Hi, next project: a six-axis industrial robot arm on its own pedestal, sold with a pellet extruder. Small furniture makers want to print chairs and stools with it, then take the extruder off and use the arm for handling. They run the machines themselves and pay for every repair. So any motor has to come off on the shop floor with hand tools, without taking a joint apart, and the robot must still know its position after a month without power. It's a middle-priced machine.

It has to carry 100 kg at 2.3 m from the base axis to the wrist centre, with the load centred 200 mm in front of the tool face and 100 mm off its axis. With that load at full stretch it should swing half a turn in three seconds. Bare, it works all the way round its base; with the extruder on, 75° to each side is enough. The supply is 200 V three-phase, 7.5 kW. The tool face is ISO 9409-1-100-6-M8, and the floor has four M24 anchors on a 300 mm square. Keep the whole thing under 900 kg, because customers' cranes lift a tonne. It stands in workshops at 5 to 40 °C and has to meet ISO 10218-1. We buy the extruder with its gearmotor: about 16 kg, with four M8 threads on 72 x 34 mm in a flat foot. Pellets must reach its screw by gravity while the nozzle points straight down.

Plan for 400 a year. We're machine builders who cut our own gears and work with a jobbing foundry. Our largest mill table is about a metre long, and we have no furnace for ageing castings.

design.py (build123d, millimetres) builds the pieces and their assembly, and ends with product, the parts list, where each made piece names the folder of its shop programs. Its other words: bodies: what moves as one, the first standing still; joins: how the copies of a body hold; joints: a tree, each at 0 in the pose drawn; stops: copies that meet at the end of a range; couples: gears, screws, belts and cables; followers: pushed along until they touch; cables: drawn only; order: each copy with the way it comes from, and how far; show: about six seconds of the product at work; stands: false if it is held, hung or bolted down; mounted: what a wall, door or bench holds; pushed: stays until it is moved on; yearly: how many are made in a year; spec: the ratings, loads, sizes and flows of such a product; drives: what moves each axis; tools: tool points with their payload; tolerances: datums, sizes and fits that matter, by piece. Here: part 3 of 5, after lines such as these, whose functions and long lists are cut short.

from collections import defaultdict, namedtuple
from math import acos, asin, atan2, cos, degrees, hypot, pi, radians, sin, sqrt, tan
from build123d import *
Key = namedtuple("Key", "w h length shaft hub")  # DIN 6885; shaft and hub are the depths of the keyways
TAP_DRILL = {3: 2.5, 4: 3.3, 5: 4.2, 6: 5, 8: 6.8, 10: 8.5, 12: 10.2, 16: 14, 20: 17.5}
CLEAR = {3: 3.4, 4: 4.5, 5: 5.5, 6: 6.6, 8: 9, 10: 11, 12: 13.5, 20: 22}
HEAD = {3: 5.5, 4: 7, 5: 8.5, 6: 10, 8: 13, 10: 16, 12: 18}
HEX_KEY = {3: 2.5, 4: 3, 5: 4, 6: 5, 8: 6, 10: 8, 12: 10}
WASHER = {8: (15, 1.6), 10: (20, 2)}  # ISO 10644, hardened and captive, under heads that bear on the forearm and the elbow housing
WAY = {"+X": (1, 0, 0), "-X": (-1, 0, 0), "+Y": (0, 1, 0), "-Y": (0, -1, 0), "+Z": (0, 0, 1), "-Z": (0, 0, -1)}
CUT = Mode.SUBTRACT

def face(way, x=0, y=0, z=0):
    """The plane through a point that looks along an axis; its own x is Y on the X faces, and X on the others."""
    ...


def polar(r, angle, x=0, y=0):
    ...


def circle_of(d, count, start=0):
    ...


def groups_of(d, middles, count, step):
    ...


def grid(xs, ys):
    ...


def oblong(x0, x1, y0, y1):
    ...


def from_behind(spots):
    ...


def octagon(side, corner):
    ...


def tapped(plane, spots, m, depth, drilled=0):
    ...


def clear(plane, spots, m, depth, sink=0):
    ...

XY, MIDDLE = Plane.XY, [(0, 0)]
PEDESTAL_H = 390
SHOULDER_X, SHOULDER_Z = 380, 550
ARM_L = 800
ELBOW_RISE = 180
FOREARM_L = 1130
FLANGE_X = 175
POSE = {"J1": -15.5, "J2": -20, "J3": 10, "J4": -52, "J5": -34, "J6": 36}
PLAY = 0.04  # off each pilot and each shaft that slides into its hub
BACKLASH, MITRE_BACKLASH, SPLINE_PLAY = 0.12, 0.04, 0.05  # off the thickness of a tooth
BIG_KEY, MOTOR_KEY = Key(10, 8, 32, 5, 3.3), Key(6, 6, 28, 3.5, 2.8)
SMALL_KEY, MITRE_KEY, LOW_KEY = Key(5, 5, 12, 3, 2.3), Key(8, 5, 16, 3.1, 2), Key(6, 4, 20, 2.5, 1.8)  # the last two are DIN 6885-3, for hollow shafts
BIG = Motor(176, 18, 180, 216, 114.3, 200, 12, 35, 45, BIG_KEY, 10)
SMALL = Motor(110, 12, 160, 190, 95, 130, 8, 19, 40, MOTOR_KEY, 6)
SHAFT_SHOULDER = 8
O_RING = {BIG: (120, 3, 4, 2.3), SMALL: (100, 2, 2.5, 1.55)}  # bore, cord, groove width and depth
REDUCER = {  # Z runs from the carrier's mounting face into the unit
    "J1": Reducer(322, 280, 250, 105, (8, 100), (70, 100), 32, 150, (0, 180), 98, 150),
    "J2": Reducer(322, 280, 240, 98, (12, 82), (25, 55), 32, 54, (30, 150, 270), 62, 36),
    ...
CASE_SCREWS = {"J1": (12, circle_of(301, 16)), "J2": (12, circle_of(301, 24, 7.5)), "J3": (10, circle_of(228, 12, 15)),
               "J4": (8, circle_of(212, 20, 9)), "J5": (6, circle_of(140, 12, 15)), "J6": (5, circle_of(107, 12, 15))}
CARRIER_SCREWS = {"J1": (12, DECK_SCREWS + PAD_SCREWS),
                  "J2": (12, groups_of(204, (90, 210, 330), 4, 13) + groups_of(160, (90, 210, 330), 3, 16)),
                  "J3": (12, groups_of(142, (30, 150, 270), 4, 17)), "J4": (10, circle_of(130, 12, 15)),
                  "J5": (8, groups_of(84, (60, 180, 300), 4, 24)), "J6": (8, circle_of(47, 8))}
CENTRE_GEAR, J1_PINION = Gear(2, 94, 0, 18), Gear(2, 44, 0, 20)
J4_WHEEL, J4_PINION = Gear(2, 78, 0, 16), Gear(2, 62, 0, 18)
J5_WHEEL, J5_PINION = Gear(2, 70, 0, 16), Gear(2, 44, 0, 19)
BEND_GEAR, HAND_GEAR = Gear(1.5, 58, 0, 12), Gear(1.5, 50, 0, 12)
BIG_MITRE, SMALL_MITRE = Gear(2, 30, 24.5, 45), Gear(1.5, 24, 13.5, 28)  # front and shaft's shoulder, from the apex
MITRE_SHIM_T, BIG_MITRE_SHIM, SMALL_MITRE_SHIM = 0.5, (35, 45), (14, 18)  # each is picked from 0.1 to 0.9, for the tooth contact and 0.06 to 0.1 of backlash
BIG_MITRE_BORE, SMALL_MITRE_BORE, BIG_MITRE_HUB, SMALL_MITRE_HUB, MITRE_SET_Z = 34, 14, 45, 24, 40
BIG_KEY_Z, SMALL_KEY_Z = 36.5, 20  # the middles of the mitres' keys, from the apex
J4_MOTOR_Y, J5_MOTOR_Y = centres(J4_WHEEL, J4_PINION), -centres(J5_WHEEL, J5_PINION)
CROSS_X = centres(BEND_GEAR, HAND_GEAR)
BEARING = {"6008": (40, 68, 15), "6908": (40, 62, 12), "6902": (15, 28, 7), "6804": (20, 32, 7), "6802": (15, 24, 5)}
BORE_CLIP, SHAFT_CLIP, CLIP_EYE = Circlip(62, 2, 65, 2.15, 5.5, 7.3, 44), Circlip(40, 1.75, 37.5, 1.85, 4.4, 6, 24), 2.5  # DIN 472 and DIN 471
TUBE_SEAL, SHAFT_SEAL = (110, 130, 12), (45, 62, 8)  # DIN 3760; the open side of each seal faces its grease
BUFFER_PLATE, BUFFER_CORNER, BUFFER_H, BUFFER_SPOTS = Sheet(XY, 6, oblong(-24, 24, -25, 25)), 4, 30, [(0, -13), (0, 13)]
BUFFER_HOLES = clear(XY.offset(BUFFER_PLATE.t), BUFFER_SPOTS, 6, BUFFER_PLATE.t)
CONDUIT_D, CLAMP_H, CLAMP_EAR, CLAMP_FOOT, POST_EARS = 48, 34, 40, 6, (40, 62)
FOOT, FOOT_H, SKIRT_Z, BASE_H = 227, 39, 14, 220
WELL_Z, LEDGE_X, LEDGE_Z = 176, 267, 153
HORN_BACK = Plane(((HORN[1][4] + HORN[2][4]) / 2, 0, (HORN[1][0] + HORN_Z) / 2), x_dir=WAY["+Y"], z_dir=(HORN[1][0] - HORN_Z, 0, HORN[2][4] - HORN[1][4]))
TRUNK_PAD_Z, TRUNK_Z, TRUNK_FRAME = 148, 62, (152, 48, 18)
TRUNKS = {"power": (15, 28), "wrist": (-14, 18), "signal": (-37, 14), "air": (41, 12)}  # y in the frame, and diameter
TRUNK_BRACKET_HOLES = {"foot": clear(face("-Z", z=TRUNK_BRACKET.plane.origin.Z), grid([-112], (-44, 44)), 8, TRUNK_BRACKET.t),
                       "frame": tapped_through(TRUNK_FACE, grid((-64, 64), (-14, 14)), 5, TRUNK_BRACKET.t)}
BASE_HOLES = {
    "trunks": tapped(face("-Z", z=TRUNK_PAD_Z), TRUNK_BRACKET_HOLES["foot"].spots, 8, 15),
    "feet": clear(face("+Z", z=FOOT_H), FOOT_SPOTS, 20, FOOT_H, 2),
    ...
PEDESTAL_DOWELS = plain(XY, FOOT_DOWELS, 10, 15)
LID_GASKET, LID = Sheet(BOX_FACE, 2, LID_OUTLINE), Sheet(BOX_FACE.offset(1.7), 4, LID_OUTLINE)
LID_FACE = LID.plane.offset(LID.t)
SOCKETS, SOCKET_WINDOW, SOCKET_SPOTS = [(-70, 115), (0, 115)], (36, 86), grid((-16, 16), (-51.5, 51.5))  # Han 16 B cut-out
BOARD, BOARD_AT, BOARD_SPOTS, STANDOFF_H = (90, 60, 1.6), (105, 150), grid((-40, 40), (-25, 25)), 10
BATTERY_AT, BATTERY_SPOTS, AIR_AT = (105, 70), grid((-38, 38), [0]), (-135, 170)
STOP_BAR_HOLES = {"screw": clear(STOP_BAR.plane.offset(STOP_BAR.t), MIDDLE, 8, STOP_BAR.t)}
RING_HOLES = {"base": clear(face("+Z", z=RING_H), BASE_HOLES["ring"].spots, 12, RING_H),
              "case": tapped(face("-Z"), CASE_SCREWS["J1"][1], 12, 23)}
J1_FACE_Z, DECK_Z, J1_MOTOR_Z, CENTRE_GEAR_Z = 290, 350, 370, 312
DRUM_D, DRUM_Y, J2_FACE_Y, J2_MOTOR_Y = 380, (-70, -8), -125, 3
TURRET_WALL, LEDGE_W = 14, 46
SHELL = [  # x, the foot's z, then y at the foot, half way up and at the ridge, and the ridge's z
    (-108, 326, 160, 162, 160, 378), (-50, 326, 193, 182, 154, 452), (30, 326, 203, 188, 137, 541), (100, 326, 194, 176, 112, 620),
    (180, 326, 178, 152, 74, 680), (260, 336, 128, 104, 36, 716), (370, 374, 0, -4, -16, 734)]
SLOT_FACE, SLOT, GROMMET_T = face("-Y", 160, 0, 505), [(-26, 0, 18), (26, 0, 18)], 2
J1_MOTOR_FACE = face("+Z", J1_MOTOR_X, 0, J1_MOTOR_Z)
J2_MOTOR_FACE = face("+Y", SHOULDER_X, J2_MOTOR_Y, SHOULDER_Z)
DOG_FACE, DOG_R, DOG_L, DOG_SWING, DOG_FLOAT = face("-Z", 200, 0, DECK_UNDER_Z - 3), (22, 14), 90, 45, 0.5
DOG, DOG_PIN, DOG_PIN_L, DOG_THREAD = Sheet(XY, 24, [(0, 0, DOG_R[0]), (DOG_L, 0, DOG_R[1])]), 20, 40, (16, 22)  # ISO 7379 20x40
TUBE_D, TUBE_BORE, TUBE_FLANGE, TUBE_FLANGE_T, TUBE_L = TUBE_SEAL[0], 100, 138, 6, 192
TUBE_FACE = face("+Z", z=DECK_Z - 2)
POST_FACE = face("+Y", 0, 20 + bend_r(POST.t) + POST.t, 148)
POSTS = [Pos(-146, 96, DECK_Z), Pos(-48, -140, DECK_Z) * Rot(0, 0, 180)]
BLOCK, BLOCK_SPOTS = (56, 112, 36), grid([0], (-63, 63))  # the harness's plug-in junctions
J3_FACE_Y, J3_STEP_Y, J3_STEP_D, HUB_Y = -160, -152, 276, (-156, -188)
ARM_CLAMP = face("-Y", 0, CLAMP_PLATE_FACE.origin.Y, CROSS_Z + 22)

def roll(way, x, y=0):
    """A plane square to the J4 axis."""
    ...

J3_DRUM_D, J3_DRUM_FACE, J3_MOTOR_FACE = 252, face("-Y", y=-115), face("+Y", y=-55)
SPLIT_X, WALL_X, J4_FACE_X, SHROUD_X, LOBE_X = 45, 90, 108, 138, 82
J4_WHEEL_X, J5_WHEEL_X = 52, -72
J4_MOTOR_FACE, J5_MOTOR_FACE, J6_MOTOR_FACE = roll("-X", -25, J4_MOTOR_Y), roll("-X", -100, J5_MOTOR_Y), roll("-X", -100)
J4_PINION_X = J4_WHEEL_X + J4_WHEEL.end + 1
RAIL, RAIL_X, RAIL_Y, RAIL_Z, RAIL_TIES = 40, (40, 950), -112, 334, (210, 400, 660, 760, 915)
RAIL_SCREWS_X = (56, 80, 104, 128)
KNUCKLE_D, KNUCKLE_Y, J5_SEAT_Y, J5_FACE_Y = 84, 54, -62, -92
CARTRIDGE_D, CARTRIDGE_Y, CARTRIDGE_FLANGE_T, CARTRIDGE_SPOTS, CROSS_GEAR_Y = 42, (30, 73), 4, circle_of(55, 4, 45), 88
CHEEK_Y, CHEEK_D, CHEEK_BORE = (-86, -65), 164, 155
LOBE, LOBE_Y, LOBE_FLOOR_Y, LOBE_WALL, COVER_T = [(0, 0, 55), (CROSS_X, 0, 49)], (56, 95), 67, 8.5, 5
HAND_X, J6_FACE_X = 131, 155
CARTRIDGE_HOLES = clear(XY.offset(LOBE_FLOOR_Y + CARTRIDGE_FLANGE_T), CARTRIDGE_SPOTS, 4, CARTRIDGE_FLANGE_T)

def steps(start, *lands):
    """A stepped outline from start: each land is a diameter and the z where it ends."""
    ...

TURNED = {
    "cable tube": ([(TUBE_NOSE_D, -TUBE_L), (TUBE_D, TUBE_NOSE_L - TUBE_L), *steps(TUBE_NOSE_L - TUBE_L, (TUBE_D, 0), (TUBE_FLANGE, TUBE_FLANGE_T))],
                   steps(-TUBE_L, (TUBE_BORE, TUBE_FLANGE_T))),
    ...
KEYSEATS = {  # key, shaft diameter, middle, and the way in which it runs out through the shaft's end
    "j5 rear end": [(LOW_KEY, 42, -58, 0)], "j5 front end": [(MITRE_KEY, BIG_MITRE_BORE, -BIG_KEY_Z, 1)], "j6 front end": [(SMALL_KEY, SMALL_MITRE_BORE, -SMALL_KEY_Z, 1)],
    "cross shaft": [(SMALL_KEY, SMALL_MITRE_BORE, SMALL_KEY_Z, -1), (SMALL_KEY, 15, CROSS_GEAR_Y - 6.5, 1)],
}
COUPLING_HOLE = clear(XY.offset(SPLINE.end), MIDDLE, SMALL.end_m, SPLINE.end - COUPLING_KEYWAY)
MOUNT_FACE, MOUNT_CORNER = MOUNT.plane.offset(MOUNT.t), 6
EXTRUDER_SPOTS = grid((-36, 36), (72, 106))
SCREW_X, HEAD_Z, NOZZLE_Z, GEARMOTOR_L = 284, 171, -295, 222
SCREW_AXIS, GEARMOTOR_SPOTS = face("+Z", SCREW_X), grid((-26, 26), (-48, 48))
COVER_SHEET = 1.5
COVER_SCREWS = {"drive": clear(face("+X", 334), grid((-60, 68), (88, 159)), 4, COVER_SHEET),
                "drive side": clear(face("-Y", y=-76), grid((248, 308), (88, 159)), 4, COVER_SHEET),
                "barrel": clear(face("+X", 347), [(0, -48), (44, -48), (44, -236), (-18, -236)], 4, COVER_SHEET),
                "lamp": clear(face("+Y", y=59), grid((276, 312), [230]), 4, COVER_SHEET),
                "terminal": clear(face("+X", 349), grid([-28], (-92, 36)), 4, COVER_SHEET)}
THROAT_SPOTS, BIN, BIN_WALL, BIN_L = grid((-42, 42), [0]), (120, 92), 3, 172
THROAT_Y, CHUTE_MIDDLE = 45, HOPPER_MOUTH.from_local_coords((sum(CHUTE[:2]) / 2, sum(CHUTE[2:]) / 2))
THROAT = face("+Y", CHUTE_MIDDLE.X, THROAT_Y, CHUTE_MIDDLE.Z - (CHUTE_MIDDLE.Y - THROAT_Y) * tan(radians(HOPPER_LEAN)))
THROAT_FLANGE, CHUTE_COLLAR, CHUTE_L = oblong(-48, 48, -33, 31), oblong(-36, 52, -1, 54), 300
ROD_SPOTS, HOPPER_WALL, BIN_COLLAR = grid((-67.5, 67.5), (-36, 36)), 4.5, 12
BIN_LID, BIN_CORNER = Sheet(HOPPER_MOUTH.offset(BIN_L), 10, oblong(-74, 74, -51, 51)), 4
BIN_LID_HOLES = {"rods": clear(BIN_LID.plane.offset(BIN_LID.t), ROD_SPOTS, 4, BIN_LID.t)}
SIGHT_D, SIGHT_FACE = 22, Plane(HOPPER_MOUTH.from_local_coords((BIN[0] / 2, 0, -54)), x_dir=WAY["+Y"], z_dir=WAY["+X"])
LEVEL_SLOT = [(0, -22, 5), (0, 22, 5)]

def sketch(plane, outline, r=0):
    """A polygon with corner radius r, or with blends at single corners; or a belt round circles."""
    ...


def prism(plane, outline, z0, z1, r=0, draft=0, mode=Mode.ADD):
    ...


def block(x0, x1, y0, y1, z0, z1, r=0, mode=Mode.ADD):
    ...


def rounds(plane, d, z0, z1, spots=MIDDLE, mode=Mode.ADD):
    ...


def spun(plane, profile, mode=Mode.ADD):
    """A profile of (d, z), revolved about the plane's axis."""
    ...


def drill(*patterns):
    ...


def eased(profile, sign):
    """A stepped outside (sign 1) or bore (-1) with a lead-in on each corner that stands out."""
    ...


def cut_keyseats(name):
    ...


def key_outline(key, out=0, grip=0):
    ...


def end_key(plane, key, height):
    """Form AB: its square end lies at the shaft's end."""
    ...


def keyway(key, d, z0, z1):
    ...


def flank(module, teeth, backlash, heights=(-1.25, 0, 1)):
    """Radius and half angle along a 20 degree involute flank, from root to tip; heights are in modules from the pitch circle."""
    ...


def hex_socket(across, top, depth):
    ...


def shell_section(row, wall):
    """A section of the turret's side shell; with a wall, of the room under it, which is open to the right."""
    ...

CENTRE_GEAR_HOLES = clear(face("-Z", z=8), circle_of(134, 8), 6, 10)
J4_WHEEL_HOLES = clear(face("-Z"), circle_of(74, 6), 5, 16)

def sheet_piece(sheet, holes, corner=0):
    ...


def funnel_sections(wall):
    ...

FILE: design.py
def make_pellet_bin():
    with BuildPart() as pellet_bin:
        with BuildSketch():
            RectangleRounded(*BIN, 2 * BIN_WALL)
            RectangleRounded(*(size - 2 * BIN_WALL for size in BIN), BIN_WALL, mode=CUT)
        extrude(amount=BIN_L)
    return pellet_bin.part


def make_bin_lid():
    return sheet_piece(BIN_LID, BIN_LID_HOLES.values(), BIN_CORNER)


# ---------------------------------------------------------------- bought servo motors: Z runs from the flange into the motor


def motor_rooms(motor):
    """Diameter and ends of the rooms for rotor, brake and encoder"""
    return ((0.56 * motor.square, motor.flange + 8, 0.72 * motor.body), (0.76 * motor.square, 0.78 * motor.body, motor.body - 6),
            (56, motor.body + 4, motor.length - 6))


def motor_plugs(motor):
    """Mouth and way out of the power plug and of the encoder plug."""
    levels = (motor.body - 22, motor.body + 16)
    return [((motor.square / 2 + 30, -30, z), (1, 0, 0)) if motor is BIG else ((motor.square / 2 + 17, 22, z), (0, 1, 0)) for z in levels]


def motor_holes(motor):
    return clear(XY.offset(motor.flange), circle_of(motor.circle, 4, 45), motor.m, motor.flange)


def shaft_hole(motor):
    return tapped(face("-Z", z=-motor.reach), MIDDLE, motor.end_m, 2.5 * motor.end_m)


CAP_D = 146
CAP_HOLES = tapped(XY.offset(BIG.body + 18), circle_of(136, 4, 45), 5, 14)  # of a large motor's encoder cap


def make_motor_stator(motor):
    half = motor.square / 2
    with BuildPart() as stator:
        if motor is BIG:
            rounds(XY, CAP_D, motor.body, motor.length)
            fillet(stator.edges().sort_by(Axis.Z)[-1], 24)
            rounds(CAP_HOLES.plane, 18, motor.body - CAP_HOLES.plane.origin.Z, 0, CAP_HOLES.spots)
        else:
            prism(XY, octagon(motor.square - 6, 24), motor.body, motor.length, 4)
        prism(XY, oblong(-half, half, -half, half), 0, motor.flange, 0.08 * motor.square)
        extrude(fluted_square(motor.flange, motor.square, 0.22), motor.body - motor.flange)
        spun(XY, [(0, 0), (motor.pilot - PLAY, 0), (motor.pilot - PLAY, -4), (motor.pilot - 2, -5), (0, -5)])
        for ((x, y, z), _), d in zip(motor_plugs(motor), (0.2 * motor.square, 0.15 * motor.square)):
            prism(face("+X", 0, y if motor is BIG else 0, z), octagon(d + 4, 3), 0.4 * half, half + 6)
            if motor is BIG:
                rounds(face("+X", 0, y, z), d, half, x)
        if motor is BIG:
            rounds(CAP_HOLES.plane, 13, 0, 24, CAP_HOLES.spots, CUT)
            drill(CAP_HOLES)
        rounds(XY, motor.shaft + 5, -5, motor.body + 8, mode=CUT)
        for room in motor_rooms(motor):
            rounds(XY, *room, mode=CUT)
        drill(motor_holes(motor))
    return stator.part


def make_angled_plug():
    (x, y, _), _ = motor_plugs(SMALL)[0]
    with BuildPart() as plug:
        spun(face("+Y", x), [(0, -11), *eased(steps(-11, (18, 8), (21, y)), 1), (0, y)])
        rounds(face("+X"), 16, SMALL.square / 2 + 6, x)
    return plug.part


def make_motor_rotor(motor):
    d, start, end = motor_rooms(motor)[0]
    journal = motor.shaft + 5 - PLAY
    with BuildPart() as rotor:
        lands = steps(-motor.reach, (motor.shaft - PLAY, -SHAFT_SHOULDER), (journal, start + 0.1), (d - 1, end - 0.1), (journal, motor.body + 3), (8, motor.body + 14))
        spun(XY, [(0, -motor.reach), *eased(lands, 1), (0, motor.body + 14)])
        prism(face("+X", z=-(motor.reach + SHAFT_SHOULDER) / 2), key_outline(motor.key), 0, motor.shaft / 2 + motor.key.h - motor.key.shaft)
        drill(shaft_hole(motor))
    return rotor.part


def make_motor_brake(motor):
    d, start, end = motor_rooms(motor)[1]
    with BuildPart() as brake:
        spun(XY, [(motor.shaft + 6, start), (d - 16, start), (d - 16, start + 8), (d, start + 8), (d, end), (motor.shaft + 6, end)])
    return brake.part


def make_motor_encoder(motor):
    d, start, _ = motor_rooms(motor)[2]
    with BuildPart() as encoder:
        spun(XY, [(9, start), (d, start), (d, start + 4), (40, start + 4), (40, start + 12), (d - 4, start + 12), (d - 4, start + 14), (9, start + 14)])
    return encoder.part


# ---------------------------------------------------------------- bought cycloidal reducers, without their teeth

CARRIER_FACE, CRANK_GEAR_T = face("-Z"), 14
MOTOR_GAP = {"J2": J2_MOTOR_Y - J2_FACE_Y, "J3": J3_MOTOR_FACE.origin.Y - J3_FACE_Y}
SLEEVE = {"J1": (114, J1_FACE_Z - CENTRE_GEAR_Z), "J4": (50, J4_WHEEL_X + J4_WHEEL.end - J4_FACE_X)}  # bore, free end
MITRE_APEX = {"J5": -J5_FACE_Y, "J6": J6_FACE_X - CROSS_X}
INPUT_HOLES = {"J1": tapped(face("-Z", z=SLEEVE["J1"][1]), CENTRE_GEAR_HOLES.spots, 6, 12), "J4": tapped(face("-Z", z=SLEEVE["J4"][1]), J4_WHEEL_HOLES.spots, 5, 11),
               "J5": tapped(face("+Z", z=MITRE_APEX["J5"] - BIG_MITRE.start - 0.5), MIDDLE, 10, 24),
               "J6": tapped(face("+Z", z=MITRE_APEX["J6"] - SMALL_MITRE.start - 0.5), MIDDLE, 5, 11)}
INPUT_GRIP = 25
KEYSEATS |= {"J5 input": [(MITRE_KEY, BIG_MITRE_BORE, MITRE_APEX["J5"] - BIG_MITRE.start - 0.5 - MITRE_KEY.length / 2, 1)],
             "J6 input": [(SMALL_KEY, SMALL_MITRE_BORE, MITRE_APEX["J6"] - SMALL_KEY_Z, 1)]}


def main_bearings(joint):
    """Bore, outside diameter, width, and where each of the two starts."""
    unit = REDUCER[joint]
    width = round(unit.length / 8)
    return unit.carrier - 8, (unit.carrier + unit.pilot) / 2, width, (unit.case[0] + 0.6 * width, min(unit.case[1], unit.length) - 3 - width)


def case_holes(joint):
    (m, spots), (near, far) = CASE_SCREWS[joint], REDUCER[joint].flange
    if joint == "J4":
        return tapped(XY.offset(far), spots, m, 16)
    return clear(XY.offset(far) if joint == "J1" else face("-Z", z=near), spots, m, far - near)


def carrier_holes(joint):
    m, spots = CARRIER_SCREWS[joint]
    depth = min(2 * m, REDUCER[joint].plate - 4)
    return tapped(CARRIER_FACE, spots, m, depth, depth + 1)


def disc_sizes(joint):
    """Thickness of a cycloid disc, diameter of a crankshaft, and the places of cranks and posts."""
    unit = REDUCER[joint]
    posts = [polar(unit.crank_r, 180 / len(unit.cranks) - a) for a in unit.cranks] or circle_of(2 * unit.crank_r, 6)
    return (min(main_bearings(joint)[3][1], unit.length - 14) - unit.plate) / 2 - 1, round(0.1 * unit.carrier), [polar(unit.crank_r, -a) for a in unit.cranks], posts

def make_reducer_case(joint):
    unit, (_, seat, width, (first, second)) = REDUCER[joint], main_bearings(joint)
    lands = [(unit.pilot - PLAY, unit.flange[0]), (unit.d - PLAY, unit.flange[1]), (unit.pilot - PLAY, unit.case[1])][: 2 if joint == "J1" else 3]
    with BuildPart() as case:
        inside = steps(unit.case[0], (unit.carrier + PLAY, first), (seat, first + width), (unit.carrier + 2, second), (seat, second + width), (unit.carrier + 2, unit.case[1]))
        spun(XY, eased(steps(unit.case[0], *lands), 1) + inside[::-1])
        if joint == "J4":
            spun(XY, oblong(unit.bore - 20, unit.carrier + 4, unit.length + 0.5, unit.case[1]))  # seal plate
        drill(case_holes(joint))
    return case.part


def make_reducer_carrier(joint):
    unit, (neck, _, width, (first, second)) = REDUCER[joint], main_bearings(joint)
    floor = unit.plate if joint in MITRE_APEX else 0
    with BuildPart() as carrier:
        spun(XY, [(0, 0), *eased(steps(0, (unit.carrier - PLAY, first - PLAY), (neck - PLAY, second + width + PLAY), (unit.carrier - PLAY, unit.length)), 1), (0, unit.length)])
        rounds(XY, unit.bore, floor, unit.length, mode=CUT)
        if joint not in MOTOR_GAP:
            rounds(XY, unit.bore + 7, unit.length - 12, unit.length - 7, mode=CUT)  # the input's own bearing
        thick, crank, cranks, posts = disc_sizes(joint)
        rounds(XY, unit.carrier, unit.plate, unit.plate + 2 * thick, mode=CUT)
        rounds(XY, 1.2 * crank, unit.plate, unit.plate + 2 * thick, posts)
        if cranks:
            rounds(XY, crank, 0, unit.length - 4, cranks, CUT)
            rounds(XY, 2 * unit.crank_r - unit.sun_d + 2, 0, CRANK_GEAR_T, cranks, CUT)
        drill(carrier_holes(joint))
    return carrier.part


def make_main_bearing(joint):
    inside, outside, width, _ = main_bearings(joint)
    with BuildPart() as bearing:
        spun(XY, oblong(inside, outside, 0, width))
    return bearing.part


def make_cycloid_disc(joint):
    unit, (thick, crank, cranks, posts) = REDUCER[joint], disc_sizes(joint)
    with BuildPart() as disc:
        spun(XY, oblong(unit.bore + 2, unit.carrier + 1, 0.4, thick - 0.4))
        if cranks:
            rounds(XY, crank, 0, thick, cranks, CUT)
        rounds(XY, 1.2 * crank + 5, 0, thick, posts, CUT)
    return disc.part


def make_crankshaft(joint):
    unit = REDUCER[joint]
    with BuildPart() as crank:
        spun(XY, [(0, 2), *steps(2, (2 * unit.crank_r - unit.sun_d - 0.4, CRANK_GEAR_T), (disc_sizes(joint)[1], unit.length - 4)), (0, unit.length - 4)])
    return crank.part


def make_reducer_input(joint):
    unit = REDUCER[joint]
    with BuildPart() as shaft:
        if joint in MOTOR_GAP:
            floor, mouth = MOTOR_GAP[joint] - BIG.reach, MOTOR_GAP[joint] - SHAFT_SHOULDER
            spun(XY, steps(2, (unit.sun_d, CRANK_GEAR_T), (26, floor - 10), (50, mouth)) + steps(2, (17, floor - INPUT_GRIP), (11, floor - 0.5), (BIG.shaft, mouth))[::-1])
            keyway(BIG_KEY, BIG.shaft, floor, mouth)
        else:
            rounds(XY, unit.bore + 6, unit.length - 12 + PLAY, unit.length - 7 - PLAY)
        if joint in SLEEVE:
            rounds(XY, unit.bore - PLAY, SLEEVE[joint][1], unit.length)
            rounds(XY, *SLEEVE[joint], unit.length, mode=CUT)
        if joint in MITRE_APEX:
            mitre, d = (BIG_MITRE, BIG_MITRE_BORE) if joint == "J5" else (SMALL_MITRE, SMALL_MITRE_BORE)
            rounds(XY, unit.bore - PLAY, unit.plate + 2, MITRE_APEX[joint] - mitre.end)
            rounds(XY, d - PLAY, MITRE_APEX[joint] - mitre.end, MITRE_APEX[joint] - mitre.start - 0.5)
            cut_keyseats(f"{joint} input")
        if joint in INPUT_HOLES:
            drill(INPUT_HOLES[joint])
    return shaft.part


# ---------------------------------------------------------------- other bought parts

MITRE_SET_HOLE = tapped(face("-X", -BIG_MITRE_HUB / 2, 0, MITRE_SET_Z), MIDDLE, 5, 8)


def make_mitre(gear, bore_d, hub_d, key):  # its apex is the origin
    cone, lean = gear.module * gear.teeth / sqrt(2), sqrt(0.5)
    toe, root = 1 - 4.5 * gear.module / cone, 1.25 * gear.module
    side = [polar(r, a, -cone) for r, a in flank(gear.module, gear.teeth * sqrt(2), MITRE_BACKLASH)]
    heel_d, heel_z, back = 2 * (cone - root) * lean, (cone + root) * lean, gear.end - MITRE_SHIM_T
    with BuildPart() as tooth:
        for k in (1, toe):
            with BuildSketch(Plane((k * cone * lean, 0, k * cone * lean), x_dir=(1, 0, -1), z_dir=(1, 0, 1))):
                with BuildLine():
                    left, right = ([(k * u, k * v * way) for u, v in side] for way in (1, -1))
                    ThreePointArc(*left)
                    Line(left[2], right[2])
                    ThreePointArc(*right)
                    Polyline(left[0], (left[0][0] - 0.5 * k, left[0][1]), (right[0][0] - 0.5 * k, right[0][1]), right[0])
                make_face()
        loft(ruled=True)
    with BuildPart() as mitre:
        rim = [(heel_d * k, heel_z * k) for k in (toe - 0.01, 1.01)]
        spun(XY, [(bore_d, gear.start), (rim[0][0] - 4, gear.start), *rim, (rim[1][0] - 4, rim[1][1] + 2), (hub_d, rim[1][1] + 2), (hub_d, back), (bore_d, back)])
        add([tooth.part.rotate(Axis.Z, k * 360 / gear.teeth) for k in range(gear.teeth)])
        keyway(key, bore_d, gear.start, gear.end)
        if gear is BIG_MITRE:
            drill(MITRE_SET_HOLE)
    return mitre.part


def make_mitre_shim(inside, outside):
    return make_round(outside - 0.1, -MITRE_SHIM_T, 0, inside + 0.1)


def make_bearing_ring(size, outer, balls=False):
    """With balls, their row is a rib of the inner ring that runs in the outer ring's groove"""
    inside, outside, width = BEARING[size]
    race, groove = (inside + part * (outside - inside) for part in (0.32, 0.68))
    with BuildPart() as ring:
        spun(XY, oblong(race + 0.1, outside, 0, width) if outer else oblong(inside, race, 0, width))
        if balls:
            play = PLAY / 2 * outer
            spun(XY, oblong(race, groove + 5 * play, width / 3 - play, 2 * width / 3 + play), CUT if outer else Mode.ADD)
    return ring.part


def make_circlip(clip):  # as it sits in its groove: an eccentric band, open between two lugs for the pliers
    way = 1 if clip.groove < clip.d else -1
    inner, outer = sorted([(clip.groove, MIDDLE), (clip.groove + way * 1.5 * clip.band, [(-way * clip.band / 4, 0)])])
    eyes = groups_of(clip.groove + way * (clip.lug + 0.2), [0], 2, clip.gap)
    with BuildPart() as ring:
        rounds(XY, outer[0], 0, clip.t, outer[1])
        rounds(XY, inner[0], 0, clip.t, inner[1], CUT)
        prism(XY, MIDDLE + groups_of(2 * clip.d, [0], 2, clip.gap), 0, clip.t, mode=CUT)
        rounds(XY, clip.lug - 0.2, 0, clip.t, eyes)
        rounds(XY, CLIP_EYE, 0, clip.t, eyes, CUT)
    return ring.part


def make_lip_seal(shaft, outside, width):
    rim, lip = outside - min(4, (outside - shaft) / 4), shaft + min(5, (outside - shaft) / 2 - 1)
    with BuildPart() as seal:
        spun(XY, [(shaft + 1, 0), (outside, 0), (outside, width), (rim, width), (rim, 2), (lip, 2), (lip, width - 2), (shaft, width - 2), (shaft, width - 3)])
    return seal.part


def make_o_ring(motor):
    inside, cord, _, _ = O_RING[motor]
    with BuildPart() as ring:
        Torus((inside + cord) / 2, cord / 2)
    return ring.part


def make_key(key):
    with BuildPart() as bar:
        prism(XY, key_outline(key), 0, key.h)
    return bar.part


def make_end_key(key):
    with BuildPart() as bar:
        end_key(XY, key, key.h)
    return bar.part


def make_cap_screw(m, length, washer=(0, 0)):
    """With a washer (diameter, thickness) it is captive under the head."""
    top, lead = washer[1] + m, min(0.12 * m, 0.6)
    with BuildPart() as screw:
        spun(XY, [(0, -length), (m - 2 * lead, -length), (m, lead - length), (m, 0), (HEAD[m], 0), (HEAD[m], top - 0.1 * m), (0.88 * HEAD[m], top), (0, top)])
        if washer[0]:
            rounds(XY, washer[0], 0, washer[1])
        hex_socket(HEX_KEY[m], top, 0.55 * m)
    return screw.part


def make_button_screw(length):
    with BuildPart() as screw:
        spun(XY, [(0, -length), (3.1, -length), (4, 0.5 - length), (4, 0), (7.6, 0), (7.6, 0.3), (6.9, 0.9), (3.4, 2.2), (0, 2.2)])
        hex_socket(2.5, 2.2, 1.3)
    return screw.part


def make_set_screw():
    with BuildPart() as screw:
        spun(XY, [(0, -6), (3.8, -6), (5, -5.4), (5, 0), (0, 0)])
        hex_socket(2.5, 0, 2.3)
    return screw.part


def hexagon(across, z0, z1):
    prism(XY, circle_of(across / cos(pi / 6), 6), z0, z1)


def make_foot_bolt():
    with BuildPart() as bolt:
        spun(XY, [(0, -70), (18.8, -70), (20, -69.4), (20, 0), (0, 0)])
        hexagon(30, 0, 12.5)
    return bolt.part


def make_nut(m, across, height):
    with BuildPart() as nut:
        hexagon(across, 0, height)
        rounds(XY, m, 0, height, mode=CUT)
    return nut.part


def make_knurled_nut():
    with BuildPart() as nut:
        spun(XY, [(4, 0), *steps(0, (8, 5.2), (16, 9.2)), (4, 9.2)])
    return nut.part


def make_lock_nut():
    with BuildPart() as nut:
        add(make_nut(6, 10, 5.2))
        spun(XY, [(6, 5.2), (9.4, 5.2), (8, 7), (6, 7)])
    return nut.part


def make_round(d, z0, z1, bore_d=0):
    """Washers, standoffs, the needle bearing and threaded rod."""
    with BuildPart() as part:
        spun(XY, oblong(bore_d, d, z0, z1))
    return part.part


def make_dowel(d, length):
    with BuildPart() as dowel:
        rounds(XY, d, 0, length)
        chamfer(dowel.edges().filter_by(GeomType.CIRCLE), 0.1 * d)
    return dowel.part


def make_plug(d, height, m=16):
    with BuildPart() as plug:
        spun(XY, [(0, -12), (m - 1, -12), (m, -11), (m, 0), (d, 0), (d, height - 1.5), (d - 3, height), (0, height)])
        hex_socket(m / 2, height, 6)
    return plug.part


def make_taper_plug():
    with BuildPart() as plug:
        spun(XY, [(0, -6), (7, -6), (8, -5.5), (8, 0), (0, 0)])
        hex_socket(4, 0, 3.5)
    return plug.part


def make_shoulder_screw():
    (m, length), top = DOG_THREAD, DOG_PIN_L + 14
    with BuildPart() as screw:
        spun(XY, [(0, -length), *eased(steps(-length, (m, 0), (DOG_PIN - 0.06, DOG_PIN_L), (30, top)), 1), (0, top)])
        hex_socket(10, top, 8)
    return screw.part


def make_washer_screw(m, length):
    return make_cap_screw(m, length - WASHER[m][1], WASHER[m])


def make_window_plug():
    with BuildPart() as plug:
        spun(XY, [(0, -4), *steps(-4, (SIGHT_D - 1, 0), (SIGHT_D + 4, 1.5)), (0, 1.5)])
    return plug.part


def make_level_window():  # flush inside, so that it holds no pellets back
    with BuildPart() as window:
        for grow, z in ((-0.5, -HOPPER_WALL), (2, 1.5)):
            prism(XY, [(x, y, r + grow) for x, y, r in LEVEL_SLOT], 0, z)
    return window.part


def make_rail_cap():
    with BuildPart() as cap:
        prism(XY, octagon(RAIL, 2), 0, 4)
        rounds(XY, TAP_DRILL[8] + 0.04, -10, 0)
    return cap.part


def make_tube_grommet():
    inside, outside = TUBE_BORE - 2 * GROMMET_T, TUBE_BORE + 2 * GROMMET_T
    with BuildPart() as grommet:
        spun(XY, [(inside, -10), (TUBE_BORE, -10), (TUBE_BORE, 0), (outside, 0), (outside, 4), (inside, 4)])
        fillet(grommet.faces().sort_by(Axis.Z)[-1].inner_wires()[0].edges(), 3.5)
    return grommet.part


def make_slot_grommet():
    with BuildPart() as grommet:
        loft([shell_section(row, -GROMMET_T) for row in SHELL])
        prism(SLOT_FACE, SLOT, -220, 0, mode=Mode.INTERSECT)
        loft([shell_section(row, TURRET_WALL + GROMMET_T) for row in SHELL], mode=CUT)
        prism(SLOT_FACE, [(x, y, r - GROMMET_T) for x, y, r in SLOT], -220, 0, mode=CUT)
    return grommet.part


def make_earth_lug():
    with BuildPart() as lug:
        prism(XY, [(0, 0, 6), (12, 0, 3)], 0, 1)
        rounds(face("+X", z=3.5), 6.5, 9, 18)
        rounds(XY, CLEAR[6], 0, 1, mode=CUT)
    return lug.part


def make_grease_nipple():
    with BuildPart() as nipple:
        spun(XY, [(0, -5), (6, -5), (6, 3), (4.5, 7), (6.5, 9), (6.5, 10.5), (4, 12.5), (0, 12.5)])
        hexagon(7, 0, 3)
    return nipple.part


def make_angled_nipple():
    with BuildPart() as nipple:
        rounds(XY, 6, -5, 0)
        hexagon(14, 0, 14)
        block(-9, 9, -9, 18, 14, 32, 2)
        add(face("+Y", 0, 18, 23).location * make_grease_nipple())
    return nipple.part


def make_air_fitting():
    with BuildPart() as fitting:
        hexagon(22, 0, 5)
        rounds(XY, 10, -8, 0)
        rounds(XY, 6, -8, 5, mode=CUT)
    return fitting.part


def make_air_cap():
    with BuildPart() as cap:
        spun(XY, [(0, -4), *eased(steps(-4, (6, 5), (14, 13)), 1), (0, 13)])
    return cap.part


def make_bulkhead_union():
    with BuildPart() as union:
        spun(XY, [(12, -22), (16, -22), (16, 0), (19, 0), (19, 16), (12, 16)])
        hexagon(22, 0, 6)
        rounds(XY, 12, 0, 6, mode=CUT)
    return union.part


def make_heavy_connector():
    with BuildPart() as connector:
        block(-22, 22, -58, 58, 0, 5, 4)
        block(-21, 21, -46, 46, 5, 30, 5)
        prism(face("+X"), [(-47, 30), (47, 30), (47, 84), (26, 104), (-47, 104)], -22, 22, 6)  # hood
        for way in (1, -1):  # the locking levers and their pins
            prism(face("+X"), [(way * 22, 16, 7), (way * 38, 42, 5)], -25, 25)
            prism(face("+X"), [(way * 38, 42, 4), (way * 42, 58, 4)], -25, 25)
            rounds(face("+X", 0, way * 22, 16), 8, -27, 27)
        block(-17, 17, -42, 42, -22, 0)  # insert
        drill(clear(XY.offset(5), SOCKET_SPOTS, 4, 5))
    return connector.part


def make_hood_gland():
    with BuildPart() as gland:
        prism(face("-Y", z=80), circle_of(46, 6, 30), 47, 54)
        rounds(face("-Y", z=80), 37, 54, 70)
    return gland.part


BATTERY_HOLES = clear(XY.offset(4), BATTERY_SPOTS, 4, 4)


def make_battery_pack():
    with BuildPart() as pack:
        block(-44, 44, -10, 10, 0, 4, 4)
        block(-29, 29, -18, 18, 0, 20, 4)
        drill(BATTERY_HOLES)
    return pack.part


TRUNK_FRAME_HOLES = clear(XY.offset(TRUNK_FRAME[2]), TRUNK_BRACKET_HOLES["frame"].spots, 5, TRUNK_FRAME[2])


def make_trunk_clamp():
    with BuildPart() as frame:
        with BuildSketch():
            RectangleRounded(*TRUNK_FRAME[:2], 5)
            for y, d in TRUNKS.values():
                with Locations((y, 0)):
                    Circle(d / 2 - 0.2, mode=CUT)
        extrude(amount=TRUNK_FRAME[2])
        drill(TRUNK_FRAME_HOLES)
    return frame.part


def make_junction_block():
    with BuildPart() as junction:
        block(-BLOCK[0] / 2, BLOCK[0] / 2, -BLOCK[1] / 2, BLOCK[1] / 2, 0, BLOCK[2], 5)
        block(-10, 10, BLOCK_SPOTS[0][1] - 6, BLOCK_SPOTS[1][1] + 6, 0, 4, 4)
        drill(clear(XY.offset(4), BLOCK_SPOTS, 4, 4))
    return junction.part


CLAMP_HOLES, POST_CLAMP_HOLES = (clear(XY.offset(CLAMP_FOOT), grid(ears, [0]), 6, CLAMP_FOOT) for ears in ((-CLAMP_EAR, CLAMP_EAR), POST_EARS))


def make_conduit_clamp(holes):
    first, last = min(holes.spots[0][0] - 8, 0), holes.spots[1][0] + 8
    with BuildPart() as clamp:
        block(first, last, -12, 12, 0, CLAMP_FOOT, 4)
        block(max(first, -20), 20, -12, 12, 0, 16)
        rounds(face("+Y", z=CLAMP_H), CONDUIT_D + 14, -12, 12)
        rounds(face("+Y", z=CLAMP_H), CONDUIT_D + 2, -12, 12, mode=CUT)
        drill(holes)
    return clamp.part


def make_wear_ring():
    with BuildPart() as ring:
        spun(XY, oblong(CONDUIT_D + 1, CONDUIT_D + 14, -15, 15))
        fillet(ring.edges().filter_by(GeomType.CIRCLE).group_by(SortBy.RADIUS)[-1], 6)
        for z in (-9, -3, 3, 9):  # its ribs lie in the grooves of the corrugated conduit, where it turns as it rubs
            spun(XY, oblong(CONDUIT_D - 4, CONDUIT_D + 1, z - 1, z + 1))
    return ring.part


SLOT_NUT_HOLES = tapped(XY, grid(RAIL_SCREWS_X, [0]), 8, 8)


def make_slot_nut():
    with BuildPart() as nut:
        prism(face("+X"), [(-9.5, 0), (-9.5, -2.5), (-4.8, -8), (4.8, -8), (9.5, -2.5), (9.5, 0)], RAIL_SCREWS_X[0] - 12, RAIL_SCREWS_X[-1] + 12)
        drill(SLOT_NUT_HOLES)
    return nut.part


TOOL_LINE_D, TOOL_HOSE_D = 22, 8
ON_THE_RAIL, WRAP_T, WRAP_PITCH, WRAP_TURNS = [(-27, 31, TOOL_LINE_D / 2), (-11, 27, TOOL_HOSE_D / 2)], 0.8, 32, 28  # line and hose, from the rail's middle


def make_spiral_wrap():
    middle = ON_THE_RAIL[0][:2]
    band = sketch(XY, [polar(r, angle, *middle) for r, angles in ((34, (10, 80, 150, 220)), (6, (220, 150, 80, 10))) for angle in angles]).face()
    with BuildPart() as turn:
        add(Solid.extrude_linear_with_rotation(band, middle, (0, 0, WRAP_PITCH), 360))
        for grow, mode in ((WRAP_T, Mode.INTERSECT), (0, CUT)):
            prism(XY, [(x, y, r + grow) for x, y, r in ON_THE_RAIL], -1, WRAP_PITCH + 1, mode=mode)
    with BuildPart() as wrap:
        add([Pos(0, 0, RAIL_X[0] + k * WRAP_PITCH) * turn.part for k in range(WRAP_TURNS)])
    return wrap.part


def make_cable_tie():
    wrapped = [(17, -17, 3.2), (17, 17, 3.2), (*ON_THE_RAIL[0][:2], TOOL_LINE_D / 2 + WRAP_T), (-17, -17, 3.2)]
    with BuildPart() as tie:
        prism(XY, [(x, y, r + 1.2) for x, y, r in wrapped], -2.4, 2.4)
        prism(XY, wrapped, -2.4, 2.4, mode=CUT)
    return tie.part


SADDLE_HOLES, SADDLE_LOOP = clear(XY.offset(4), BASE_HOLES["saddle"].spots, 6, 4), [(0, 23, TOOL_LINE_D / 2), (-15.5, 23, TOOL_HOSE_D / 2)]
BUNDLE = [(0, 0, CONDUIT_D / 2), (35.5, 0, TOOL_LINE_D / 2), (25.6, 11.4, TOOL_HOSE_D / 2)]  # conduit, extruder line and its hose, seen along them


def make_tie_mount():
    with BuildPart() as mount:
        prism(face("-Y"), [(x, z, r + 2) for x, z, r in SADDLE_LOOP], -4.5, 4.5)
        block(-16, 10, -22, 22, 0, 4, 4)
        block(-16, 10, -7, 7, 4, 16)
        prism(face("-Y"), [(x, z, r + 0.3) for x, z, r in SADDLE_LOOP], -7, 7, mode=CUT)
        drill(SADDLE_HOLES)
    return mount.part


def make_bundle_tie():
    with BuildPart() as tie:
        for grow, mode in ((1.5, Mode.ADD), (-0.2, CUT)):
            prism(XY, [(x, y, r + grow) for x, y, r in BUNDLE[:2]], -4.5, 4.5, mode=mode)
    return tie.part


EXTRUDER_HOLES = [tapped(face("-X", MOUNT_FACE.origin.X), from_behind(EXTRUDER_SPOTS), 8, 16), tapped(SCREW_AXIS.offset(HEAD_Z), GEARMOTOR_SPOTS, 5, 12),
                  tapped(THROAT, THROAT_SPOTS, 5, 12), *(tapped(h.plane.offset(-COVER_SHEET), h.spots, 4, 8) for h in COVER_SCREWS.values())]
EXTRUDER_KEY = Key(5, 5, 20, 3, 2.3)


def feed_way():  # it carries the chute on to the screw
    with BuildPart() as way:
        extrude(funnel_sections(HOPPER_WALL)[1], -CHUTE_L)
        split(bisect_by=face("+Y", y=2))
        split(bisect_by=THROAT, keep=Keep.BOTTOM)
    return way.part


def make_extruder_body():
    with BuildPart() as body:
        block(MOUNT_FACE.origin.X, 240, -50, 45, -30, 120)  # foot
        block(232, 325, -45, THROAT.origin.Y, -30, 80)  # feed block
        block(241, 314, -18, THROAT_Y, -60, -30)  # its throat
        block(236, 332.5, -70, 78, 78, HEAD_Z)  # thrust bearing housing
        block(240, 328, -74.5, -70, 80, HEAD_Z - 4)
        block(325, 342, -8, 45, -16, 44, 3)  # fan
        rounds(face("+X", 342, 19, 14), 7, -3, 0, grid((-15, -5, 5, 15), (-20, -10, 0, 10, 20)), CUT)
        block(222, 347.5, -108, -20, -102, 46)  # terminals
        block(337, 345.5, -24, 52, -244, -40)  # frame of the covers
        block(315, 340, -10, 45, -44, -28)
        block(252, 340, 49, 57.5, -240, -220)
        bands = [(d, z - k * 62) for k in range(3) for d, z in ((40, -66), (54, -66), (54, -116), (40, -116))]
        spun(SCREW_AXIS, [(0, -30), (40, -30), *bands, (40, -258), (92, -258), (96, -262), (96, -272), (92, -276), (56, -276), (50, -266), (26, -266), (8, NOZZLE_Z), (0, NOZZLE_Z)])
        spun(SCREW_AXIS, [(0, NOZZLE_Z), *steps(NOZZLE_Z, (3, -264), (20, 100), (46, 124), (34, HEAD_Z)), (0, HEAD_Z)], CUT)
        add(feed_way(), mode=CUT)
        drill(*EXTRUDER_HOLES)
    return body.part


def make_extruder_screw():
    with BuildPart() as screw:
        spun(SCREW_AXIS, [(0, -262), *steps(-256, (16, 50), (20 - PLAY, 100 + PLAY), (46 - PLAY, 124 - PLAY), (28, HEAD_Z - 5)), (0, HEAD_Z - 5)])
        rounds(SCREW_AXIS, 16, HEAD_Z - 34, HEAD_Z, mode=CUT)
        prism(SCREW_AXIS, oblong(0, 8 + EXTRUDER_KEY.hub, -EXTRUDER_KEY.w / 2, EXTRUDER_KEY.w / 2), HEAD_Z - 34, HEAD_Z, mode=CUT)
    return screw.part


GEARMOTOR_HOLES = clear(XY.offset(8), GEARMOTOR_SPOTS, 5, 8)


def make_gearbox_case():
    with BuildPart() as case:
        block(-41, 41, -55, 55, 0, 8, 12)
        rounds(XY, 34 - PLAY, -3, 0)
        rounds(XY, 78, 8, 98)
        spun(XY, [(0, -3), *steps(-3, (20, 20), (40, 40)), (0, 40)], CUT)
        drill(GEARMOTOR_HOLES)
    return case.part


def fluted_square(z, side, flute):
    """A servo frame's section: its corners are hollowed over the flange's screws."""
    with BuildSketch(XY.offset(z)) as frame:
        Rectangle(side, side)
        with GridLocations(side, side, 2, 2):
            Circle(flute * side, mode=CUT)
        fillet(frame.vertices(), 0.04 * side)
    return frame.sketch


def make_gearmotor_case():
    with BuildPart() as case:
        prism(XY, octagon(84, 8), 98, 122, 3)
        extrude(fluted_square(122, 78, 0.25), GEARMOTOR_L - 22 - 122)
        add([Pos(*spot, 122) * make_cap_screw(5, 16) for spot in circle_of(90, 4, 45)])
        block(-16, 16, 38, 52, GEARMOTOR_L - 60, GEARMOTOR_L - 30, 3)  # socket
    return case.part


def make_gearmotor_plug():  # over the coupling's clamp screw
    with BuildPart() as plug:
        rounds(face("+X", 42, 0, 109), 16, 0, 1.5)
    return plug.part


def make_gearmotor_encoder():
    with BuildPart() as cap:
        extrude(fluted_square(GEARMOTOR_L - 22, 77, 0.25), 22)
        block(-12, 12, 38, 62, GEARMOTOR_L - 20, GEARMOTOR_L - 2, 3)  # socket
    return cap.part


def make_gearmotor_shaft():
    with BuildPart() as shaft:
        spun(XY, [(0, -32), *steps(-32, (16 - PLAY, -5), (20 - PLAY, 20 + PLAY), (39, 40 - PLAY)), (0, 40 - PLAY)])
        prism(face("+X", z=-19), key_outline(EXTRUDER_KEY), 0, 8 + EXTRUDER_KEY.h - EXTRUDER_KEY.shaft)
    return shaft.part


LAMP_HOLES, LAMP_AXIS = clear(COVER_SCREWS["lamp"].plane.offset(4), COVER_SCREWS["lamp"].spots, 4, 4), face("+Z", 294, 92)


def make_nozzle_lamp():
    with BuildPart() as lamp:
        spun(LAMP_AXIS, [(0, -275), (42, -275), (42, -248), (24, -240), (24, -140), (0, -140)])
        block(268, 320, 59, 63, -244, -216)
        block(287, 301, 63, 86, -240, -220)
        drill(LAMP_HOLES)
    return lamp.part



BASE = Pos(0, 0, PEDESTAL_H) * Rot(0, 0, 180)
TURRET = BASE * Rot(0, 0, POSE["J1"])
ARM = TURRET * Pos(SHOULDER_X, 0, SHOULDER_Z) * Rot(0, POSE["J2"], 0)
ELBOW = ARM * Pos(0, 0, ARM_L) * Rot(0, POSE["J3"], 0)
FOREARM = ELBOW * Pos(0, 0, ELBOW_RISE) * Rot(POSE["J4"], 0, 0)
WRIST = FOREARM * Pos(FOREARM_L, 0, 0)
FORK = WRIST * Rot(0, POSE["J5"], 0)
TOOL = FORK * Rot(POSE["J6"], 0, 0)
FRAME = {"base": BASE, "turret": TURRET, "lower arm": ARM, "elbow": ELBOW, "forearm": FOREARM, "fork": FORK, "flange": TOOL}
FLIP = Rot(180, 0, 0)

PLACES, BODIES, JOINS, HINGES = defaultdict(list), defaultdict(list), [], []


def at(frame, plane=XY, z=0, turn=0):
    return frame * plane.location * Pos(0, 0, z) * Rot(0, 0, turn)


def point(frame, *xyz):
    return list((frame * Pos(*xyz)).position)


def direction(frame, way=(0, 0, 1)):
    return list(((frame * Pos(*way)).position - frame.position).normalized())


def copy(piece, body, place, join=None):
    """One more copy of a piece; join is the copy that holds it, and how."""
    PLACES[piece].append(place)
    BODIES[body].append(name := f"{piece}-{len(PLACES[piece])}")
    if join:
        JOINS.append([name, *join])
    return name


def put(names, frame, way="+Z", travel=150):
    return {"put": names, "from": direction(frame, WAY.get(way, way)), "travel": travel}


def fit(piece, body, place, way="+Z", travel=150, join=None):
    return put([copy(piece, body, place, join)], place, way, travel)


def fill(piece, body, frame, holes, z=0, travel=40, join=None, turn=0):
    """A copy at the mouth of each hole of a pattern."""
    mouth = at(frame, holes.plane, z - holes.sink)
    return put([copy(piece, body, mouth * Pos(*spot) * Rot(0, 0, turn), join) for spot in holes.spots], mouth, "+Z", travel)


def screws(body, frame, holes, length, travel=0, kind="Screw"):
    return fill(f"{kind} M{holes.m}x{length}", body, frame, holes, travel=travel or length + holes.sink + 2)


def painted(*fixing):
    """Screws that are painted with the arm."""
    return screws(*fixing, kind="Painted screw")


def taper_plug(body, frame, hole, z=-0.5):
    return fill("Taper plug", body, frame, hole, z, 10)


def sideways(step, axis):
    """Screws that are laid into a recess round an axis, one by one, before they are driven."""
    steps = []
    for name in step["put"]:
        piece, number = name.rsplit("-", 1)
        _, y, z = (axis.inverse() * PLACES[piece][int(number) - 1]).position
        steps.append({"put": [name], "path": [[step["travel"] * v for v in step["from"]], [200 * v for v in direction(axis, (0, y, z))]]})
    return steps


def aside(name, built, frame, way, travel, lift=0):
    """A group that is built apart; with lift, it is let down so far before it slides home."""
    path = [[travel * v for v in direction(frame, WAY[way])], [lift * v for v in direction(frame)]]
    return [{"group": name, "steps": built}, {"put": ["@" + name], "path": path} if lift else put(["@" + name], frame, way, travel)]


def hinge(name, on, place, **limits):
    HINGES.append({"name": name, "type": "hinge", "on": on, "moves": name, "at": point(place, 0, 0, 0), "axis": direction(place), **limits})


def bearing(size, place, inner, outer, way="+Z", inner_by="press", outer_by="press", travel=60):
    """inner and outer: each ring's body, and the copy whose seat grips it, if one does."""
    return put([copy(f"Bearing {size} {ring}", body, place, seat and (seat, how))
                for ring, (body, seat), how in (("inner", inner, inner_by), ("outer", outer, outer_by))], place, way, travel)


def circlip(clip, body, groove, holder):
    return fit(f"Circlip {clip.d}", body, at(groove, z=clip.width - clip.t), travel=60, join=(holder, "snap"))


def keys(name, body, place, shaft):
    return [fit(f"Key {key.w}x{key.length}", body, at(place, face("+X", d / 2 - key.shaft, 0, z), turn=180 * (out < 0)), "+Y" if out else "+Z", 20, (shaft, "press"))
            for key, d, z, out in KEYSEATS[name]]


REDUCER_AT = {"J1": ("base", BASE, "turret", TURRET, face("-Z", z=J1_FACE_Z)),  # the case's body and frame, the carrier's, and the face
              "J2": ("turret", TURRET * Pos(SHOULDER_X, 0, SHOULDER_Z), "lower arm", ARM, face("+Y", y=J2_FACE_Y)),
              "J3": ("elbow", ELBOW, "lower arm", ARM * Pos(0, 0, ARM_L), face("+Y", y=J3_FACE_Y)),
              "J4": ("forearm", FOREARM, "elbow", ELBOW * Pos(0, 0, ELBOW_RISE), face("+X", J4_FACE_X)),
              "J5": ("forearm", WRIST, "fork", FORK, face("+Y", y=J5_FACE_Y)),
              "J6": ("fork", FORK, "flange", TOOL, face("-X", J6_FACE_X))}
MOTOR_AT = {"J1": (BIG, "turret", J1_MOTOR_FACE, 180), "J2": (BIG, "turret", J2_MOTOR_FACE, 180), "J3": (BIG, "elbow", J3_MOTOR_FACE, 180),
            "J4": (SMALL, "elbow", J4_MOTOR_FACE, 90), "J5": (SMALL, "elbow", J5_MOTOR_FACE, 180), "J6": (SMALL, "elbow", J6_MOTOR_FACE, 90)}
MOTOR_NAME = {BIG: "Large motor", SMALL: "Wrist motor"}

PINIONS = {"J1": 180 / J1_PINION.teeth, "J4": 180 / J4_PINION.teeth, "J5": (180 + POSE["J4"] * J5_WHEEL.teeth) / J5_PINION.teeth}  # turned into mesh
HAND_TURN = 180 / HAND_GEAR.teeth
INPUT_AT = {"J1": at(TURRET, REDUCER_AT["J1"][4]), "J2": at(REDUCER_AT["J2"][1], REDUCER_AT["J2"][4]), "J3": at(ELBOW, REDUCER_AT["J3"][4]),
            "J4": at(ELBOW, roll("+X", J4_FACE_X)), "J5": at(WRIST, REDUCER_AT["J5"][4], turn=180 / BIG_MITRE.teeth),
            "J6": at(FORK, REDUCER_AT["J6"][4], turn=180 / SMALL_MITRE.teeth + HAND_TURN)}


def reducer(joint, way):
    case_body, case_frame, carrier_body, carrier_frame, plane = REDUCER_AT[joint]
    case, carrier = at(case_frame, plane), at(carrier_frame, plane)
    names = [copy(f"{joint} reducer case", case_body, case), copy(f"{joint} reducer carrier", carrier_body, carrier),
             copy(f"{joint} reducer input", f"{joint} rotor" if joint in MOTOR_GAP else f"{joint} input", INPUT_AT[joint]),
             *(copy(f"{joint} main bearing", case_body, at(case, z=z)) for z in main_bearings(joint)[3])]
    thick, _, cranks, _ = disc_sizes(joint)
    names += [copy(f"{joint} cycloid disc", carrier_body, at(carrier, z=REDUCER[joint].plate + k * thick)) for k in (0, 1)]
    names += [copy(f"{joint} crankshaft", carrier_body, carrier * Pos(*spot)) for spot in cranks]
    return put(names, case, way)


def input_key(joint):
    return keys(f"{joint} input", f"{joint} input", INPUT_AT[joint], f"{joint} reducer input-1")


def case_screws(joint, length):
    body, frame, _, _, plane = REDUCER_AT[joint]
    return painted(body, at(frame, plane), case_holes(joint), length)


def servo(joint):
    """O-ring, motor, pinion or coupling, and screws."""
    motor, body, plane, turn = MOTOR_AT[joint]
    name, rotor, seat = MOTOR_NAME[motor], f"{joint} rotor", at(FRAME[body], plane)
    frame = at(seat, turn=turn)
    shaft = at(J6_SHAFT, z=plane.origin.X) * FLIP if joint == "J6" else at(seat, turn=PINIONS.get(joint, 0))
    hinge(rotor, body, seat)
    o_ring = fit(f"{name} O ring", body, at(seat, z=O_RING[motor][1] / 2 - O_RING[motor][3]), travel=20)
    parts = [*(copy(f"{name} {part}", body, frame) for part in ("stator", "brake", "encoder")), copy(f"{name} rotor", rotor, shaft)]
    if motor is BIG:
        unit = [put(parts, seat), screws(body, frame, CAP_HOLES, 12)]
    else:
        unit = [put(parts + [copy(f"{name} plug", body, at(frame, z=z)) for (_, _, z), _ in motor_plugs(motor)], seat)]
    bolts = screws(body, seat, motor_holes(motor), 35 if motor is BIG else 25, motor.length + 120)
    if joint in MOTOR_GAP:
        return [o_ring, *unit, bolts]
    if joint in ("J4", "J6"):
        shoulder = at(shaft, z=-SHAFT_SHOULDER) * FLIP
        hub = [fit("Motor coupling", rotor, shoulder, travel=40), screws(rotor, shoulder, COUPLING_HOLE, 50)]
    else:
        hub = [fit(f"{joint} pinion", rotor, at(shaft, z=-SHAFT_SHOULDER - TURNED[f"{joint.lower()} pinion"][0][-1][1]), "-Z", 100),
               fit(f"End screw M{motor.end_m}", rotor, at(shaft, z=-motor.reach - 0.5) * FLIP, travel=80)]
    return [o_ring, *aside(f"{joint} motor", [*unit, *hub], seat, "+Z", 150), bolts]


def buffer(body, place):
    plate = fit("Buffer plate", body, place)
    pad = fit("Buffer", body, at(place, z=BUFFER_PLATE.t), travel=10, join=(*plate["put"], "glue"))
    return [*aside(f"buffer {len(PLACES['Buffer'])}", [plate, pad], place, "+Z", 30), screws(body, place, BUFFER_HOLES, 16, 50)]


def dowels(body, frame, holes, holder):
    return fill(f"Dowel {holes.d}x16", body, frame, holes, -holes.depth, join=(holder, "press"))


def clamp(body, place, length, piece="Conduit clamp", holes=CLAMP_HOLES):
    return [fit(piece, body, place, travel=20), screws(body, place, holes, length)]


def junction(body, place, length):
    return [fit("Junction block", body, place, travel=20), screws(body, place, clear(XY.offset(4), BLOCK_SPOTS, 4, 4), length)]


def union(body, place, wall):
    return [fit("Bulkhead union", body, place, travel=30), fit("Union nut", body, at(place, z=-wall) * FLIP, travel=25)]


def big_mitre(body, place, key, hollow_shaft=False):
    keeper = ("Set screw", body, at(place, MITRE_SET_HOLE.plane, 0.5)) if hollow_shaft else ("End screw M10", body, at(place, z=BIG_MITRE.start) * FLIP)
    return [fit("Large mitre shim", body, at(place, z=BIG_MITRE.end), "-Z", 40), *key, fit("Large mitre gear", body, place, "-Z", 40), fit(*keeper, travel=30)]


def small_mitre(body, place, key):
    return [fit("Small mitre shim", body, at(place, z=SMALL_MITRE.end), "-Z", 30), *key,
            fit("Small mitre gear", body, place, "-Z", 30), fit("End screw M5", body, at(place, z=SMALL_MITRE.start) * FLIP, travel=20)]


def cartridge(k, body, place):
    sleeve, shaft, on, seat = f"Cartridge-{k}", f"Cross shaft-{k}", "fork", at(FORK, face("+Y", (k - 1) * CROSS_X))
    hinge(body, on, place)
    return [*aside(body, [  # each bearing is pressed by its inner ring only; the outer rings slide in, and set in retaining compound where they come to lie
        fit("Cross shaft", body, place), bearing("6902", at(place, z=CARTRIDGE_Y[0]), (body, shaft), (on, sleeve), outer_by="glue"),
        fit("Bearing spacer", body, place, travel=60), fit("Cartridge", on, seat, travel=60),
        bearing("6902", at(place, z=CARTRIDGE_Y[1] - BEARING["6902"][2]), (body, shaft), (on, sleeve), outer_by="glue"),
        *small_mitre(body, place, keys("cross shaft", body, place, shaft))], place, "+Z", 100),
        screws(on, seat, CARTRIDGE_HOLES, 10, 40)]


def cross_gear(piece, body, place):
    return [fit(piece, body, at(place, z=CROSS_GEAR_Y) * FLIP, "-Z", 40), fit("End screw M5", body, at(place, z=CROSS_GEAR_Y), travel=20)]


J5_SHAFT = at(FOREARM, face("+X"))
J6_SHAFT = at(J5_SHAFT, turn=180 / SMALL_MITRE.teeth + POSE["J5"])
J5_NOSE, J6_NOSE = at(J5_SHAFT, z=FOREARM_L), at(J6_SHAFT, z=FOREARM_L)
BEND_SHAFT, HAND_SHAFT = at(FORK, face("+Y")), at(FORK, face("+Y", CROSS_X), turn=HAND_TURN)
LID_OUT, LID_IN, SADDLE_PLACE = at(BASE, LID_FACE), at(BASE, LID.plane), at(BASE, HORN_BACK)
BOARD_PLACE = LID_IN * Pos(*BOARD_AT, LID.t - STANDOFF_H) * FLIP
BATTERY_PLACE = LID_IN * Pos(*BATTERY_AT) * FLIP
RING_PLACE, TUBE_PLACE, DOG_PLACE = at(BASE, z=BASE_H), at(TURRET, TUBE_FACE), at(TURRET, DOG_FACE)
CENTRE_PLACE = at(TURRET, face("-Z", z=CENTRE_GEAR_Z + CENTRE_GEAR.end))
J4_WHEEL_PLACE, J5_WHEEL_PLACE = at(ELBOW, roll("+X", J4_WHEEL_X)), at(J5_SHAFT, z=J5_WHEEL_X)
J4_PINION_PLACE = at(ELBOW, roll("-X", J4_PINION_X, J4_MOTOR_Y), turn=PINIONS["J4"])
SIDE_PLACE, COVER_PLACE = at(FORK, face("-Y", y=CHEEK_Y[0])), at(FORK, face("+Y", y=LOBE_Y[1]))
FLANGE_PLACE, ADAPTER_PLACE = at(TOOL, face("+X", J6_FACE_X)), at(TOOL, face("+X", FLANGE_X))
RAIL_PLACE, GEARMOTOR_PLACE = at(ELBOW, face("+X", 0, RAIL_Y, RAIL_Z)), at(TOOL, SCREW_AXIS, HEAD_Z)
POST_CLAMPS = [at(TURRET * post, POST_FACE, turn=90) for post in POSTS]
BIN_ROD_L = 220
POST_Z = DECK_Z + POST_FACE.origin.Z
CONDUIT_WAY = [(body, at(FRAME[body], Plane(middle, x_dir=beside, z_dir=WAY.get(heading, heading))), fitting) for body, middle, heading, beside, fitting in (
    # its middle and heading, the side on which the extruder's line lies, and what it has there: a clamp, a ring that takes the rubbing, or a tie round both.
    # Rings and ties ride with the conduit, but are listed with the nearest link
    ("turret", (-146, 164, POST_Z), "-X", (0, 0, 1), "clamp"), ("turret", (-302, 0, 440), "-Y", (0, 0, 1), "tie"),
    ("turret", (-150, -196, 484), (1, -0.3, 0.24), (0, 0.8, 1), "tie"), ("turret", (-48, -208, POST_Z), "+X", (0, 1, 0.4), "clamp"),
    ("turret", (76, -218, 466), (1, -0.14, -0.5), (0.5, 0, 1), "tie"), ("turret", (204, -228, 432), "+X", (0, -0.6, 1), "tie"),
    ("lower arm", (-12, -222, 0), (0.7, 0, 1), (-0.4, -1, 0.28), "ring"), ("lower arm", (24, -218, 139), "+Z", (0, -1, 0), "ring"),
    ("lower arm", ARM_CLAMP.offset(CLAMP_H).origin, "+Z", (-1, -1, 0), "clamp"), ("lower arm", (4, -226, 550), (0.03, -0.34, 1), (-1, -0.3, -0.07), "tie"),
    ("lower arm", (4, -255, 650), (0, -0.22, 1), (-1, 0, 0), "ring"), ("lower arm", (2, -264, 710), (-0.06, -0.1, 1), (-1, 0, -0.06), "ring"),
    ("elbow", (-182, -259, 204), "-X", (0, -0.5, -1), "clamp"), ("elbow", (-246, -259, 204), "-X", (0, -0.5, -1), "tie"))]
WEAR_RINGS = {place: f"wear ring {k}" for k, place in enumerate((place for _, place, fitting in CONDUIT_WAY if fitting == "ring"), 1)}

ORDER = [
    # pedestal and base
    fit("Pedestal sole", "base", BASE), fit("Pedestal column", "base", BASE, join=("Pedestal sole-1", "weld")), fit("Pedestal plate", "base", BASE, join=("Pedestal column-1", "weld")),
    fill("Dowel 10x30", "base", BASE, PEDESTAL_DOWELS, -PEDESTAL_DOWELS.depth, join=("Pedestal plate-1", "press")),
    *aside("base", [fit("Base", "base", BASE), fit("Trunk bracket", "base", BASE, "-Z"), screws("base", BASE, TRUNK_BRACKET_HOLES["foot"], 16)], BASE, "+Z", 150),
    fill("Foot washer", "base", BASE, BASE_HOLES["feet"]), fill("Foot bolt", "base", BASE, BASE_HOLES["feet"], 3, 75),
    fit("Stop bar", "base", BASE), screws("base", BASE, STOP_BAR_HOLES["screw"], 20), fill("Flat plug", "base", BASE, BASE_HOLES["plugs"]), taper_plug("base", BASE, BASE_HOLES["drain"]),
    fit("Tube seal", "base", at(BASE, z=WELL_Z - TUBE_SEAL[2]), join=("Base-1", "press")),
    # J1
    *aside("J1 gearing", [fit("Reducer ring", "base", RING_PLACE), reducer("J1", "+Z"), case_screws("J1", 50),
                          fit("Centre gear", "J1 input", CENTRE_PLACE, "-Z"), screws("J1 input", CENTRE_PLACE, CENTRE_GEAR_HOLES, 20)], BASE, "+Z", 150),
    painted("base", RING_PLACE, RING_HOLES["base"], 65),
